We sell kitchen gifts by mail order, and customers ask for something funny that also works at a corn roast.
Please design a hand-shaped tool for buttering corn on the cob: a life-size cupped hand on a handle, which holds butter and is rubbed along the hot ear.

1. **Look.** It must read at once as an adult's hand, from every side.
2. **Volume.** 100 a year, ordered in small lots.
3. **Butter.** It takes US sticks, 31.75 mm square, cut straight across with no other trimming. One filling is 43 g and must butter three ears, at 5 g each, before the user adds more.
4. **Ears.** Ears 35 to 50 mm thick, straight from the pot at 100 °C, must pass through the hand with a full filling in place.
5. **Hold.** Cold butter stays in when the tool is turned upside down. Whatever holds the butter must never touch the ear, even when the butter is nearly gone.
6. **Grip.** The handle suits a fist 95 mm wide. It stays at least 80 mm away from an ear that lies on the butter's seat.
7. **Strength.** Nothing breaks under:
   - a full push of 100 N on the butter, straight in or along the ear
   - 35 N upward from an ear wedged under the fingers
   - 15 N from a table knife that catches while scraping out the remains.
8. **Size and mass.** It fits a gift box of 330 × 125 × 125 mm inside, and weighs no more than 350 g.
9. **Hygiene.** All surfaces that meet food are of food-contact grade. Fat must not collect where a brush or cloth can't reach. Customers will wash it by hand in hot water.
10. **Cost.** This is a middle-priced gift. Cost matters, but a cheap look would lose the sale.

Processes and suppliers are your choice.

---

## What a hot ear and a strong arm ask for

The ear supplies the heat and the user's arm supplies the motion, so the tool needs no drive, wiring or moving joint. Three things size it.

- **Heat.** An ear at 100 °C on plastic at 20 °C brings the skin to (1356 × 100 + 514 × 20) / 1870 = 78 °C. The weights are the two materials' thermal effusivities.
- **Bending.** The butter sits about 121 mm above the wrist. A push of 100 N there gives 12 N·m at the wrist, and more further down the handle.
- **The knife.** 15 N sideways on one small feature in the butter's seat.

I measure from the handle's axis at the wrist face: x toward the thumb, z toward the fingers, with the palm facing −y.

## Where the butter sits

The ear must run across the palm, under the fingers and behind the thumb. Along the palm it would hit the curled fingers. The butter therefore lies across the palm too, in a blind pocket, held by spikes.

| Choice | Option | Result |
|---|---|---|
| Feeding the butter | Pusher through the back of the hand | Needs 17 mm of travel, so a rod sticks out of the back, and its slide traps fat. Rejected |
| | Fixed pocket, topped up by hand | Nothing to jam. Chosen |
| Pocket width | 32 mm, for a slice laid flat | The end of a 35 mm ear can dip 10.4 mm into the mouth, 1 mm from the spikes. Rejected |
| | 25 mm, for two 23 mm lengths side by side | The same end dips 5.3 mm. Chosen |
| Pocket depth | 12 mm | The same end comes within 6.7 mm of the floor, below the spike tips. Rejected |
| | 20 mm | Tips lie 11.4 mm under the rim. Chosen |
| Handle | One piece with the hand | A 295 mm print that stands on a dome. Rejected |
| | Separate, glued | Each piece prints in its best direction. Chosen |

Two 23 mm lengths make a block 63.5 × 23 × 31.75 mm. That is 46.4 cm³, or 43 g at 0.93 g/cm³. The pocket is 64 × 25 mm.

The block rests on a 2.6 mm plate, so 14.3 mm stands out of the palm: 63.5 × 23 × 14.3 mm, or 19 g. The rest stays in the pocket, where the walls take the rubbing. The user presses a new slice onto it, and scrapes out what is left at the end.

The pocket leans 4° toward the fingers and 4° toward the thumb, as the palm slopes.

## Spikes that survive a knife

Spikes printed as part of the hand would stick out sideways inside a deep pocket, with supports between them that are hard to clear. They go on a plate of their own, 63.4 × 24.4 mm, with 18 cones in three rows of six.

Each cone is 6 mm high and tapers from 4 to 2 mm. Under a side force at the tip, the weakest section is 3 mm down, where the cone is 3 mm thick: 32 × 15 × 3 / (π × 3³) = 17 MPa. A 1.4 mm tip would enter cold butter more easily, but would see 32 × 15 × 1.6 / (π × 2.1³) = 26 MPa. Filament-printed ABS holds about 18 MPa across its layers, which leaves an upright spike almost nothing to spare. Sintered PA12 holds about 42 MPa.

## A hand that prints hollow

The curled fingers and opposed thumb can't leave a simple mould. Moulded shells would need tools that 100 a year can't repay, and would show a seam. A sintered nylon hand would work, but costs more at this bulk. Filament printing fits the volume.

The hand prints upright on its wrist face. Supports under fingers, thumb, pocket roof and socket roof can all be broken out. The closed hollows can't be reached, so they end in ridges or pointed roofs that print without support. Their walls are about 2.5 mm, and thinner inside the knuckle creases.

If an ear wedges under the little finger alone, its knuckle is the worst place. It is 18 × 15 mm, less a 1.2 mm crease, and hollow: 35 × 54 / 265 = 7 MPa. The valleys between the fingers have a floor about 1.8 mm wide, so that a brush can reach it.

| Piece | Material | Process | What the process asks |
|---|---|---|---|
| Hand | ABS | Filament print, 0.3 mm layers | Flat wrist face as base, self-supporting hollows |
| Spike plate | PA12 | Sintered powder, spikes up | Rounded tips, filleted roots |
| Handle | ABS | Filament print, solid fill, dome up | Pointed roof over the hollow |

PETG softens near 70 °C, below the 78 °C at the skin. ABS bears 80 °C for good and softens near 100 °C. A clear food-contact epoxy coat, 0.12 mm thick and rated for 100 °C, closes the layer lines. The bought materials are filament, powder and epoxy.

## From wrist to grip

The handle is 46 mm thick and 108 mm long. A solid barrel alone would weigh π × 2.3² × 8.7 × 1.04 = 150 g, so it is hollow with a 2.5 mm wall.

It meets the wrist with a tapered square peg, 24 mm at the root, 14 mm at the tip and 16 mm long. The flats centre it and stop it turning; a round peg would leave twist to the glue alone. The socket is 17 mm deep, so the shoulder seats before the peg bottoms. A gap of 0.3 mm a side leaves room for epoxy.

At 12 N·m the peg's root sees 12,150 / 2,218 = 5.5 MPa. Inside the wrist, a boss and four ribs carry that bending out to the skin. The glued shoulder sees 12,150 / 7,590 = 1.6 MPa if the load spreads evenly. I estimate a peak of 8 MPa at its rim, still to be tested.

The grip is a plain barrel. Held at the far end, it sees at most 100 × 208 / 3,525 = 5.9 MPa, against 18. Ring grooves 2.4 mm deep would give a better hold, but even with ribs behind them I estimate up to 14.5 MPa at the notches, so a grooved handle would break at about 125 N.

## Putting it together, and living with it

1. Print, break out the supports, sand, and coat everything but the glued faces and the pocket's walls.
2. Try both joints dry, then roughen and clean the faces.
3. Bring the plate in from the little finger's side, clear of the thumb, and press it onto the glued floor.
4. Glue the handle in last, since the bare hand is easier to lay on the bench.
5. Wipe off the excess, fill the seam round the plate and brush the pocket's walls with epoxy.

Nothing comes apart for service. A broken spike means a new tool.

## The brief, line by line

One change called for below is not yet in the model: it still has the pocket that lets a thin ear tip reach the spikes.

- **Look:** life-size, with nails, creases and knuckles. To be judged on the first print.
- **Volume:** met; 100 a year needs no tooling.
- **Butter:** the filling is met, at 43 g. Three ears are to be tested: 19 g stands proud against 15 g needed, so no more than 4 g may drip off.
- **Ears of 35 to 50 mm:** to be tested. I estimate that 55 mm passes with a full filling. Seen along the ear, thumb and fingertips are only about 41 mm apart, so a thick ear goes in endwise.
- **Heat:** to be tested. 78 °C against 80 °C is a thin margin, and an ear left lying in the hand would warm the thin walls further.
- **Butter upside down:** to be tested.
- **Spikes clear of the ear:** missed at thin tips. An ear 35 mm thick right to its end stays 6.1 mm clear, but a thin, tapered tip can dip further. At 25 mm thick it sinks 12.5 mm, onto the spikes. The pocket must be changed before release, so that no tip can reach the spikes. More depth alone won't do it, since a tip thinner than the 25 mm mouth can drop right in. Still to be worked out is a narrower mouth, or a guard over the spikes, that stops the tip and yet takes a slice as it is cut and lets a brush in.
- **Grip:** met; 108 mm long with its dome, and still 41 mm thick where a 95 mm fist ends. A 50 mm ear on the pocket stays 98 mm away, against 80 mm.
- **100 N push:** to be tested. The barrel sees at most 5.9 MPa against 18, and the rim of the glued shoulder an estimated 8 MPa. The skin behind the pocket is thin at the corner under the little finger, about 2.4 mm. The barrel has no grooves, at some loss of grip: they would leave only a quarter to spare, too little for printed layers, and a handle that snaps drops the fist toward a hot ear.
- **35 N under the fingers:** to be tested. 7 MPa against 18 is ample when cold, but a hot ear weakens the finger.
- **15 N knife:** to be tested. 17 MPa against 42 is ample when cool, but nylon is weaker if the tool is scraped out hot. A broken tip could be swallowed with the butter, so the tips are 2 mm thick and not 1.4 mm, which would see 26 MPa. The thicker tips enter cold butter less easily.
- **Box:** met; 295 × 112 × 99 mm, in 330 × 125 × 125 mm.
- **Mass:** about 270 g estimated against 350 g, or 312 g if the hand's thick parts are filled solid too; to be weighed.
- **Hygiene:** food-contact grades throughout; coat and washing to be tested. A brush has 2.7 mm between the spikes and the pocket's long walls, and 1.8 mm between the fingers; the washing test must show that it gets the fat out of both. A pinhole in the coat would let fat into the layers, so each tool is inspected.
- **Cost:** not costed. Printing, sanding, coating and gluing must be priced for small lots before release.

design.py (build123d, millimetres) builds the pieces and their assembly, and ends with product, the parts list, where each made piece names the folder of its shop programs. Its other words: bodies: what moves as one, the first standing still; joins: how the copies of a body hold; order: each copy with the way it comes from, and how far; stands: false if it is held, hung or bolted down; carries: the load of its use; yearly: how many are made in a year; spec: the ratings, loads, sizes and flows of such a product; tools: tool points with their payload.

FILE: design.py
"""A hand-shaped tool for buttering corn. Three printed pieces, glued; nothing in it moves."""

import functools
import math
from bisect import bisect
from itertools import accumulate, pairwise

from build123d import *


# Handle and hand have their origins where they meet. x runs toward the thumb, and the palm faces -y.
GLUE_GAP = 0.3  # a side, round peg and plate: more than the printer's 0.25
WALL, FLOOR = 2.5, 4  # six beads round the hollows; solid floors at wrist, socket and shoulder
EDGE_BREAK = 0.4
STROKE_FORCE = 15  # newtons: a usual stroke along the cob, or a knife that scrapes the pocket out
COB_PUSH = 35  # newtons at the pocket: over twice a usual stroke, and over 4 N m at the wrist
HAND_FORCE = 100  # newtons: a hand's full force on the same places

# Handle
HANDLE_D, HANDLE_LENGTH = 46, 108
BARREL_LENGTH, DOME_R = 87, 22.5
ROOF_ANGLE = 50  # from upright, so that the hollow closes without supports
PEG_ROOT, PEG_TIP, PEG_LENGTH, PEG_CORNER = 24, 14, 16, 2
SOCKET_DEPTH = PEG_LENGTH + 1  # the shoulder seats before the peg bottoms
BOSS_HEIGHT = SOCKET_DEPTH + FLOOR  # round the socket

# Butter pocket and spike plate
POCKET_LENGTH, POCKET_WIDTH = 64, 25  # US butter stick, 31.75 square: two lengths of 23 cut off it lie side by side
BUTTER_KG = 0.043  # that full load stands 14 out of the palm, and a cob of 55 passes between it, the fingers and the thumb
POCKET_MOUTH = (1, 2, 121.5)  # its centre
POCKET_TILT, POCKET_TURN = 4, 4  # degrees toward the fingers and toward the thumb, as the palm slopes
POCKET_DEPTH = 20  # the spikes end 11 under the rim on which the cob rides
PLATE_THICKNESS = 2.6
SPIKE_COUNT, SPIKE_PITCH = (6, 3), (10, 7.8)
SPIKE_ROOT_D, SPIKE_HEIGHT = 4, 6
SPIKE_TIP_D, SPIKE_TIP_R = 2, 0.6  # blunt and rounded: a finer one would be too frail for a knife
SPIKE_ROOT_R = 0.6

# Wrist and palm. Fullness 2 is an ellipse, 4 nearly a square
PALM = [
    # z, left, right, front, back, y of the left edge, y of the right edge, fullness
    (0, -31, 32, -26, 28, 1, 3, 2.3),
    (16, -31, 31, -25, 27, 2, 5, 2.3),
    (31, -33, 30, -23, 27, 5, 7, 2.3),
    (44, -33, 34, -22, 27, 4, 9, 2.4),
    (58, -38, 45, -22, 28, 0, 8, 2.5),
    (75, -43, 45, -21, 30, 0, 7, 2.5),
    (92, -43, 45, -11, 31, 5, 9, 2.6),
    (108, -42, 45, -1, 32, 10, 13, 2.9),
    (123, -41, 45, 3, 33, 11, 17, 3.1),
    (137, -39, 45, 4, 33, 13, 19, 3.3),
    (156, -36, 46, 4, 29, 7, 15, 3.2),
]
PALM_EASE = 13  # each row rounds into the next over this height
PALM_PADS = [
    # soft mounds: x, z, half-width, half-height, rise
    (-24, 73, 17, 23, 4),  # along the little finger's edge
    (-12, 53, 15, 10, 2),  # heel
    (18, 54, 15, 12, 3),  # foot of the thumb's ball
    (12, 87, 10, 12, 2),  # top of the thumb's ball
    (37, 101, 12, 12, 7),  # web
    (32, 132, 11, 12, 2),  # under the index finger
    (-30, 134, 12, 11, 2.5),  # under the little finger
    (-14, 43, 18, 3.5, -0.8),  # the wrist's crease, under the heel
]
KNUCKLE_Z, KNUCKLE = 131, (9, 10, 2.5)  # a mound behind each finger
WRIST_BONE = (-26, 32, 8, 7, 2)  # a mound on the back, on the little finger's side
HOLLOW = [  # rows as for the palm; it closes in a ridge under the pocket, and needs no supports
    (FLOOR, -28, 29, -23, 25, 1, 3, 2.3),
    (16, -28, 28, -22, 24, 2, 5, 2.3),
    (31, -30, 27.5, -20, 24.5, 5, 7, 2.3),
    (44, -31, 31.5, -19.5, 24.5, 3, 8, 2.5),
    (58, -33, 39.5, -21, 25.5, -1, 5, 2.8),
    (75, -37, 42.5, -18.5, 27, -1, 1, 3),
    (86, -39, 42, -12, 26, 3, 4, 3.3),
    (106, -39, 42, 6.9, 7.1, 6, 7, 2.6),
]
BACK_HOLLOW = [  # over that roof, in the back of the hand
    (88, -12, 22, 27.9, 28.1, 27, 27, 2.6),
    (99, -30, 38, 17, 28.5, 19, 20, 2.6),
    (105.5, -29, 37, 22.9, 23.1, 19, 20, 2.6),
]
THUMB_BLEND_R = 20
FOLD_R, LIFE_LINE_R, FOLD_DEPTH = 1.5, 6, 0.4
SKIN_FOLDS = [  # the radius of each fold, and x, z along it
    (FOLD_R, [(23, 98), (28, 101), (34, 103), (41, 103)]),  # two in the thumb's web
    (FOLD_R, [(25, 96), (29, 99), (34, 100), (40, 100)]),
    (FOLD_R, [(-32, 109), (-36, 108), (-39, 106.5), (-42, 104)]),  # from the pocket round both edges of the palm
    (FOLD_R, [(34, 108), (37, 108), (40, 108), (43, 107.5)]),
    (LIFE_LINE_R, [(13, 103), (8, 98), (4, 92), (1, 84), (-1, 76), (-1, 67), (1, 58), (7, 50)]),  # round the thumb's ball
]

# Digits, joint by joint from inside the palm to the tip: x, y, z, width, thickness
FINGERS = {
    "little": [(-30, 15, 121, 17, 21), (-29, 10, 140, 19, 16), (-26, 3, 167, 18, 15), (-23, -22, 178, 15, 13), (-22, -51, 176, 14, 10)],
    "ring": [(-8, 20, 121, 19, 19), (-8, 18, 143, 22, 20), (-8, 12, 169, 23, 19), (-6, -22, 179, 17, 15), (-7, -55, 176, 16, 11)],
    "middle": [(11, 21, 121, 19, 19), (11, 19, 143, 23, 21), (13, 14, 170, 23, 21), (13, -20, 179, 19, 17), (10, -53, 174, 19, 13)],
    "index": [(33, 19, 121, 19, 19), (33, 18, 141, 23, 21), (34, 12, 166, 23, 20), (33, -17, 176, 18, 14), (26, -52, 172, 17, 11)],
}
THUMB = [(4, 7, 56, 31, 29), (11, -2, 66, 48, 47), (28, -11, 76, 46, 50), (42, -36, 85, 24, 28), (46, -62, 105, 20, 18), (39, -74, 132, 16, 10)]
FINGER_SWELLS, THUMB_SWELLS = (0, 0.5, 1, 1.5), (0, 0, 0, 1.5, 2.5)  # flesh on the palm side of each bone
CREASE_DEPTH, CREASE_REACH = 1.2, 3  # inside each digit's last two joints
FINGER_TIP, THUMB_TIP = 9, 10  # length of the rounded end
FINGER_ROLL, THUMB_ROLL = 8, 20  # degrees by which the nails turn toward +x
DIGIT_FULLNESS = 2.1
FINGER_HOLLOW, THUMB_HOLLOW = (0.95, 3.55), (1.5, 3.7)  # from and to, counted in joints
DIGIT_ROOF_ANGLE = 40  # from upright
JOINT_EASE, JOINT_FAN = 0.4, 0.55  # in widths: how far a knuckle's rounding and the turning of its sections reach

# Nails: width, length, distance from the tip
NAILS = {"little": (9, 10.5, 1.5), "ring": (10, 12, 1), "middle": (11, 12, 1), "index": (11, 12, 1), "thumb": (12, 18, 1.5)}
NAIL_SUNK, NAIL_PROUD = 0.8, 0.8  # under the skin at the cuticle, over it at the free edge
NAIL_FULLNESS = 2.3

# Where the palm closes on the fingers, and the fingers on each other
BLEND_BACK, BLEND_FRONT, BLEND_PAST_ROOT = 32, 10, 4  # heights of the blend, and where it ends
ROOT_CREASE = 0.15  # share of a finger's radius by which the palm dives into it at the front
VALLEY_WIDTH, VALLEY_LEAST = 1.8, 3  # the floor between two fingers, and its least thickness
VALLEY_END = 3.6  # it runs out between the pads, counted in joints

# Sections in each loft
PALM_SECTIONS, DIGIT_SECTIONS, VALLEY_SECTIONS, HOLLOW_SECTIONS = 50, 42, 20, 32


def eased(rows, stations, at, reach):
    """The sizes at a place between the rows, with the corner at each row rounded off over reach."""
    mixed = [0] * len(rows[0])
    for step in range(-8, 9):
        s = at + reach * step / 8
        k = min(max(bisect(stations, s) - 1, 0), len(rows) - 2)
        t = (s - stations[k]) / (stations[k + 1] - stations[k])
        mixed = [m + (a + (b - a) * t) * (9 - abs(step)) / 81 for m, a, b in zip(mixed, rows[k], rows[k + 1])]
    return mixed


def oval_radius(u, v, fullness):
    """1 on an oval of half-axes 1, less inside it and more outside."""
    return (abs(u) ** fullness + abs(v) ** fullness) ** (1 / fullness)


def oval(fullness, count, first=0):
    """Points round an oval of half-axes 1, counted from its back."""
    circle = [(-math.sin(math.tau * k / count), math.cos(math.tau * k / count)) for k in range(first, first + count)]
    return [(u / oval_radius(u, v, fullness), v / oval_radius(u, v, fullness)) for u, v in circle]


def outline(points):
    """The face inside a smooth closed line through the points."""
    return Face(Wire([Edge.make_spline(points, periodic=True, parameters=list(range(len(points) + 1)))]))


def relief(pads, x, z):
    """How far the mounds raise the skin at x, z."""
    return sum(rise * math.exp(-(((x - px) / wide) ** 2) - ((z - pz) / high) ** 2) for px, pz, wide, high, rise in pads)


class Digit:
    """A finger or the thumb: oval sections along its bones, a rounded tip and a nail."""

    def __init__(self, joints, swells, tip, across, nail):
        self.joints, self.swells, self.tip, self.across = joints, swells, tip, across
        self.stations = [0, *accumulate(math.dist(a[:3], b[:3]) for a, b in pairwise(joints))]
        self.length = self.stations[-1]
        self.root = Vector(joints[1][:3])
        self.nail_width, self.nail_length, setback = nail
        self.cuticle = self.length - setback - self.nail_length

    @functools.cache
    def shape_at(self, s):
        """The section's plane (its y toward the nail), half-width and half-thickness, s along the bones."""
        girth = eased(self.joints, self.stations, s, 12)[3]
        behind, here, ahead = (eased(self.joints, self.stations, s + k * JOINT_FAN * girth, JOINT_EASE * girth) for k in (-1, 0, 1))
        way = (Vector(ahead[:3]) - Vector(behind[:3])).normalized()
        plane = Plane(here[:3], self.across - way * self.across.dot(way), way)
        bone = min(bisect(self.stations, s), len(self.swells)) - 1
        t = (s - self.stations[bone]) / (self.stations[bone + 1] - self.stations[bone])
        crease = sum(CREASE_DEPTH * math.exp(-(((s - joint) / CREASE_REACH) ** 2)) for joint in self.stations[-3:-1])
        swell = 4 * t * (1 - t) * self.swells[bone] - crease
        size = math.sqrt(1 - max(1 - (self.length - s) / self.tip, 0) ** 2)
        plane.origin -= plane.y_dir * size * swell / 2
        return plane, size * (here[3] + swell / 2) / 2, size * (here[4] + swell) / 2

    def section(self, s, grow=0):
        """The oval at s, grown by so much all round."""
        plane, wide, thick = self.shape_at(s)
        return outline([plane.from_local_coords((-u * (wide + grow), -v * (thick + grow))) for u, v in oval(DIGIT_FULLNESS, 16, first=-2)])

    def on_back(self, s, aside):
        """The point of the skin on the nail's side, that far aside from the middle."""
        plane, wide, thick = self.shape_at(s)
        u = min(max(aside / wide, -0.75), 0.75)
        return plane.from_local_coords((u * wide, thick * math.sqrt(1 - u * u)))

    def at_joint(self, number):
        """shape_at, by the joint's number; fractions lie between the joints."""
        bone, t = int(number), number % 1
        return self.shape_at(self.stations[bone] * (1 - t) + self.stations[bone + 1] * t)

    def skin_toward(self, point):
        """The centre of the lowest bones at the point's height, and the way from there to the skin, toward the point."""
        s = eased([(s,) for s in self.stations[:3]], [joint[2] for joint in self.joints[:3]], point.Z, 0)[0]
        plane, wide, thick = self.shape_at(max(s, 0))
        centre = plane.origin + plane.z_dir * (point.Z - plane.origin.Z) / plane.z_dir.Z
        way = point - centre
        return centre, way / oval_radius(way.dot(plane.x_dir) / wide, way.dot(plane.y_dir) / thick, DIGIT_FULLNESS)

    def nail_room(self):
        """A cone from the bone out through the nail's rim, so that the nail's wall stands square to the skin."""
        rim = [self.on_back(self.cuticle + (1 + v) * self.nail_length / 2, u * self.nail_width / 2) for v, u in oval(NAIL_FULLNESS, 16)]
        bone = self.shape_at(self.cuticle + 0.7 * self.nail_length)[0]
        rays = [(point - bone.origin) / (point - bone.origin).dot(bone.y_dir) for point in rim]
        with BuildPart() as room:
            loft([outline([bone.origin + ray * height for ray in rays]) for height in (1, self.nail_width)], ruled=True)
        return room.part

    def nail(self):
        """It follows the finger's end, and rises from under the skin to its free edge."""
        shares = [-0.3 + 1.47 * math.sin(math.radians(angle)) for angle in range(0, 67, 3)]
        with BuildPart() as nail:
            loft([self.section(self.cuticle + self.nail_length * t, (NAIL_SUNK + NAIL_PROUD) * max(t, 0) ** 3 - NAIL_SUNK) for t in shares])
            add(self.nail_room(), mode=Mode.INTERSECT)
        return nail.part

    def solid(self):
        shaft = self.length - self.tip
        along_shaft = [shaft * k / DIGIT_SECTIONS for k in range(DIGIT_SECTIONS)]
        round_tip = [shaft + self.tip * math.sin(math.radians(angle)) for angle in range(0, 90, 12)]
        with BuildPart() as digit:
            loft([self.section(s) for s in reversed(along_shaft + round_tip)])
            add(self.nail_room(), mode=Mode.SUBTRACT)
            add(self.nail())
        return digit.part

    def hollow_section(self, number):
        """An oval one wall inside the skin, cut to a pointed roof from its highest point."""
        plane, wide, thick = self.at_joint(number)
        wide, thick = wide - WALL, thick - WALL
        up = math.atan2(plane.x_dir.Z, plane.y_dir.Z)
        top = math.atan2(wide * math.sin(up), thick * math.cos(up))
        slopes = [up + math.pi + side * math.radians(DIGIT_ROOF_ANGLE) for side in (-1, 1)]
        first, last = (2 * (math.atan2(math.sin(slope) / wide, math.cos(slope) / thick) - top - math.pi / 2) % math.tau for slope in slopes)
        turns = [top, *(top + first + (last - first) * k / 8 for k in range(9))]
        ridge, *floor = (plane.from_local_coords((wide * math.sin(turn), thick * math.cos(turn))) for turn in turns)
        return Face(Wire([Edge.make_line(ridge, floor[0]), Edge.make_spline(floor), Edge.make_line(floor[-1], ridge)]))

    def hollow(self, first, last):
        """The room inside, from one joint's number to another. It prints without supports."""
        with BuildPart() as room:
            loft([self.hollow_section(first + (last - first) * k / (HOLLOW_SECTIONS - 1)) for k in range(HOLLOW_SECTIONS)])
        return room.part


fingers = [Digit(joints, FINGER_SWELLS, FINGER_TIP, Vector(1, 0, 0).rotate(Axis.Y, FINGER_ROLL), NAILS[name]) for name, joints in FINGERS.items()]
thumb = Digit(THUMB, THUMB_SWELLS, THUMB_TIP, Vector(-1, 0, 0).rotate(Axis.Z, THUMB_ROLL), NAILS["thumb"])


def closed_on_fingers(point, front):
    """A point of the palm, drawn in to the nearest fingers: smoothly at the back, with a crease at the front."""
    if point.Z < min(finger.root.Z for finger in fingers) - BLEND_BACK:
        return point
    pulls = []
    for finger in fingers:
        centre, way = finger.skin_toward(point)
        past_root = point.Z - finger.root.Z
        blend = BLEND_BACK + (BLEND_FRONT - BLEND_BACK) * front
        t = min(max(1 + (past_root - BLEND_PAST_ROOT) / blend, 0), 1)
        sunk = 0.008 * past_root + 0.002 * max(past_root, 0) ** 2 + ROOT_CREASE * front * t
        nearness = math.exp(-(point - centre - way).length / 1.5)
        pulls.append((nearness, (centre + way * (1 - sunk) - point) * t * t * (3 - 2 * t)))
    return point + sum((pull * weight for weight, pull in pulls), Vector()) / sum(weight for weight, _ in pulls)


def valley_section(left, right, number):
    """The flesh that joins two fingers, as thick as leaves their valley a floor that can be wiped clean."""
    (a, a_wide, a_thick), (b, b_wide, b_thick) = left.at_joint(number), right.at_joint(number)
    way = (a.z_dir + b.z_dir).normalized()
    across = b.origin - a.origin - way * (b.origin - a.origin).dot(way)
    filled = min((across.length - VALLEY_WIDTH) / (a_wide + b_wide), 1)
    thickness = math.hypot((a_thick + b_thick) * math.sqrt(1 - filled**2), VALLEY_LEAST * filled**8)
    run_out = min(0.2 + 2.5 * (VALLEY_END - number), 1)
    with BuildSketch(Plane((a.origin * b_wide + b.origin * a_wide) / (a_wide + b_wide), across, way)) as section:
        Rectangle(3 * VALLEY_WIDTH, thickness * run_out)
    return section.sketch


def palm_oval(row, count):
    """Points round a row of the palm: x, y, and how far each lies toward the back, from -1 to 1."""
    _, left, right, front, back, left_y, right_y, fullness = row
    middle = (front + back) / 2
    for u, v in oval(fullness, count):
        x = (left + right) / 2 + u * (right - left) / 2
        y = middle + v * (back - front) / 2 + u * (right_y - left_y) / 2 + u * u * ((left_y + right_y) / 2 - middle)
        yield x, y, v


def palm_section(z):
    """The outline of wrist and palm at that height, with its mounds and knuckles."""
    bones = [WRIST_BONE, *((finger.root.X, KNUCKLE_Z, *KNUCKLE) for finger in fingers)]
    points = []
    for x, y, v in palm_oval(eased(PALM, [row[0] for row in PALM], z, PALM_EASE), 60):
        at_front, at_back = ((1 - v) / 2) ** 2, ((1 + v) / 2) ** 2
        point = closed_on_fingers(Vector(x, y - relief(PALM_PADS, x, z) * at_front, z), min(max(-1.3 * v, 0), 1))
        points.append(point + Vector(0, relief(bones, x, z) * at_back, 0))
    return outline(points)


def palm_hollow(rows, grow=0):
    """A room through those rows, grown by so much all round."""
    grown = [(z, left - grow, right + grow, front - grow, back + grow, *rest) for z, left, right, front, back, *rest in rows]
    with BuildPart() as room:
        loft([outline([(x, y, row[0]) for x, y, _ in palm_oval(row, 24)]) for row in grown], ruled=True)
    return room.part


def peg_section(z, gap=0):
    """The peg's square with its corners taken off, z above the shoulder."""
    side = PEG_ROOT + (PEG_TIP - PEG_ROOT) * z / PEG_LENGTH + 2 * gap
    with BuildSketch(Plane.XY.offset(z)) as section:
        Rectangle(side, side)
        chamfer(section.vertices(), PEG_CORNER + gap * (2 - math.sqrt(2)))
    return section.sketch


pocket_mouth = Plane(Pos(POCKET_MOUTH) * Rot(Z=POCKET_TURN) * Rot(X=90 - POCKET_TILT))
# The plate is seated on this floor, so that the pocket's walls carry the butter
pocket_floor = pocket_mouth.offset(-POCKET_DEPTH)


@functools.cache
def make_hand():
    with BuildPart() as hand:
        # Wrist and palm
        loft([palm_section(PALM[-1][0] * k / (PALM_SECTIONS - 1)) for k in range(PALM_SECTIONS)])
        # Thumb, blended into the palm all round its ball
        add(thumb.solid())
        fillet(hand.edges(Select.NEW), THUMB_BLEND_R)
        # Folds in the palm's front, which run out at both ends
        for radius, fold in SKIN_FOLDS:
            skin = [hand.part.find_intersection_points(Axis((x, 0, z), (0, 1, 0)))[-2] for x, z in fold]
            depths = [-FOLD_DEPTH, *[FOLD_DEPTH] * (len(fold) - 2), -FOLD_DEPTH]
            line = Edge.make_spline([point + normal * (radius - depth) for (point, normal), depth in zip(skin, depths)])
            with BuildSketch(Plane(line @ 0, z_dir=line % 0)):
                Circle(radius)
            sweep(path=line, mode=Mode.SUBTRACT)
        # Fingers, and the valleys' floors between them
        for finger in fingers:
            add(finger.solid())
        for left, right in pairwise(fingers):
            loft([valley_section(left, right, 1 + (VALLEY_END - 1) * k / (VALLEY_SECTIONS - 1)) for k in range(VALLEY_SECTIONS)])
        # Butter pocket
        with BuildSketch(pocket_floor):
            Rectangle(POCKET_LENGTH, POCKET_WIDTH)
        extrude(amount=2 * POCKET_DEPTH, mode=Mode.SUBTRACT)
        # Hollows in the digits and the back of the hand; a wall parts the thumb's from the palm's
        with BuildPart(mode=Mode.SUBTRACT):
            add(thumb.hollow(*THUMB_HOLLOW))
            add(palm_hollow(HOLLOW, WALL), mode=Mode.SUBTRACT)
            add([palm_hollow(BACK_HOLLOW), *(finger.hollow(*FINGER_HOLLOW) for finger in fingers)])
        # Hollow in wrist and palm
        with BuildPart(mode=Mode.SUBTRACT) as hollow:
            add(palm_hollow(HOLLOW))
            # It leaves a boss round the socket, and four ribs that take the peg's bending out to the wall
            loft([peg_section(z, GLUE_GAP + WALL) for z in (0, BOSS_HEIGHT)], ruled=True, mode=Mode.SUBTRACT)
            with BuildSketch(), PolarLocations(0, 2, angular_range=180):
                Rectangle(hollow.part.bounding_box().size.X, WALL)
            extrude(amount=BOSS_HEIGHT, mode=Mode.SUBTRACT)
        # Socket for the peg
        loft([peg_section(0, GLUE_GAP), peg_section(SOCKET_DEPTH, GLUE_GAP)], ruled=True, mode=Mode.SUBTRACT)
        chamfer(hand.faces().sort_by(Axis.Z)[0].edges(), EDGE_BREAK)
    return hand.part


def make_handle():
    with BuildPart() as handle:
        # Grip: a plain barrel, since grooves would weaken it, with a domed end
        with BuildSketch(Plane.XZ) as profile:
            Rectangle(HANDLE_D / 2, BARREL_LENGTH, align=(Align.MIN, Align.MAX))
            with Locations((0, DOME_R - HANDLE_LENGTH)):
                Circle(DOME_R)
            split(bisect_by=Plane.YZ)
            chamfer(profile.vertices().group_by(Axis.X)[-1].sort_by(Axis.Y)[1:], EDGE_BREAK)
        revolve(axis=Axis.Z)
        # Hollow, with a pointed roof under the dome
        bore, run = HANDLE_D / 2 - WALL, 1 / math.tan(math.radians(ROOF_ANGLE))
        # The roof's peak and eaves both lie one wall inside the dome
        peak, eaves = WALL - HANDLE_LENGTH, (DOME_R - WALL) * math.sin(math.radians(2 * ROOF_ANGLE))
        with BuildSketch(Plane.XZ):
            Polygon((0, -FLOOR), (bore, -FLOOR), (bore, DOME_R - HANDLE_LENGTH), (eaves, peak + eaves * run), (0, peak), align=None)
        revolve(axis=Axis.Z, mode=Mode.SUBTRACT)
        # Peg: its flats centre the handle and keep it from turning
        loft([peg_section(0), peg_section(PEG_LENGTH)], ruled=True)
        chamfer(handle.faces().sort_by(Axis.Z)[-1].edges(), EDGE_BREAK)
    return handle.part


def make_spike_plate():
    with BuildPart() as plate:
        with BuildSketch():
            Rectangle(POCKET_LENGTH - 2 * GLUE_GAP, POCKET_WIDTH - 2 * GLUE_GAP)
        extrude(amount=PLATE_THICKNESS)
        # Lead-in, and room for glue in the pocket's corners
        chamfer(plate.faces().sort_by(Axis.Z)[0].edges(), EDGE_BREAK)
        with Locations((0, 0, PLATE_THICKNESS)), GridLocations(*SPIKE_PITCH, *SPIKE_COUNT):
            Cone(SPIKE_ROOT_D / 2, SPIKE_TIP_D / 2, SPIKE_HEIGHT, align=(Align.CENTER, Align.CENTER, Align.MIN))
        roots, tips = plate.edges().filter_by(GeomType.CIRCLE).group_by(Axis.Z)
        fillet(roots, SPIKE_ROOT_R)
        fillet(tips, SPIKE_TIP_R)
    return plate.part


wrist = Location((0, 0, HANDLE_LENGTH))

if __name__ == "__main__":
    assembly = Compound(children=[
        wrist * make_hand(),  # Hand-1
        wrist * pocket_floor.location * make_spike_plate(),  # Spike plate-1
        wrist * make_handle(),  # Handle-1
    ])

# Where the loads act
seat = Plane(wrist * pocket_floor.location)
PLATE_FACE = list(seat.from_local_coords((0, 0, PLATE_THICKNESS)))
END_WALL = list(seat.from_local_coords((-POCKET_LENGTH / 2, 0, POCKET_DEPTH / 2)))
SPIKE_TIP = list(seat.from_local_coords((SPIKE_PITCH[0] / 2, 0, PLATE_THICKNESS + SPIKE_HEIGHT)))
FINGER_END = list(wrist.position + FINGERS["middle"][-1][:3])

product = {
    "name": "Corn butterer",
    "yearly": 100,
    # Food-contact grades, grey, under clear epoxy that keeps food and fat off them
    # A cob straight from the pot, at 100 C, warms the skin to 78 C: ABS bears 80 C for good, and softens near 100 C
    # The plate lies in the butter and meets the knife: sintered nylon bears fat and scalding, and has no weak layers
    "pieces": {
        "Hand": {"folder": "hand", "material": "ABS", "finish": "#8a8583 plastic"},
        "Spike plate": {"folder": "spike_plate", "material": "PA12", "finish": "#8a8583 plastic"},
        "Handle": {"folder": "handle", "material": "ABS", "finish": "#8a8583 plastic"},
    },
    "bodies": {"tool": ["Hand-1", "Spike plate-1", "Handle-1"]},
    # Food-contact epoxy rated for 100 C, which also fills the seam round the plate, seals the pocket's walls and shuts the butter out
    "joins": [["Spike plate-1", "Hand-1", "glue"], ["Handle-1", "Hand-1", "glue"]],
    "order": [
        {"put": ["Hand-1"]},
        {"put": ["Spike plate-1"], "path": [list(seat.z_dir * 2 * POCKET_DEPTH), [-1.5 * POCKET_LENGTH, 0, 0]]},  # in from the open side, as the butter comes
        {"put": ["Handle-1"], "from": [0, 0, -1], "travel": 2 * PEG_LENGTH},
    ],
    "stands": False,  # it is held by the handle
    "tools": [{"on": "Spike plate-1", "at": PLATE_FACE, "payload_kg": BUTTER_KG}],
    # The push comes through the butter and the plate, which lies flat on the hand
    "carries": [{"on": ["Hand-1"], "newtons": COB_PUSH, "way": [0, 1, 0]}],
    "spec": {
        "size": [99, 112, 295],
        "grams": 270,
        "hot": {"Hand-1": 78},  # its skin, under a cob from the pot
        "loads": [
            {"on": "Spike plate-1", "newtons": HAND_FORCE, "way": list(-seat.z_dir), "at": PLATE_FACE},  # the butter is pressed on
            {"on": "Hand-1", "newtons": HAND_FORCE, "way": list(-seat.x_dir), "at": END_WALL},  # and rubs against the pocket's end
            {"on": "Spike plate-1", "newtons": STROKE_FORCE, "way": list(seat.x_dir), "at": SPIKE_TIP},  # a knife catches on one spike
            {"on": "Hand-1", "newtons": COB_PUSH, "way": [0, 0, 1], "at": FINGER_END},  # a thick cob wedges under the fingers
        ],
    },
}
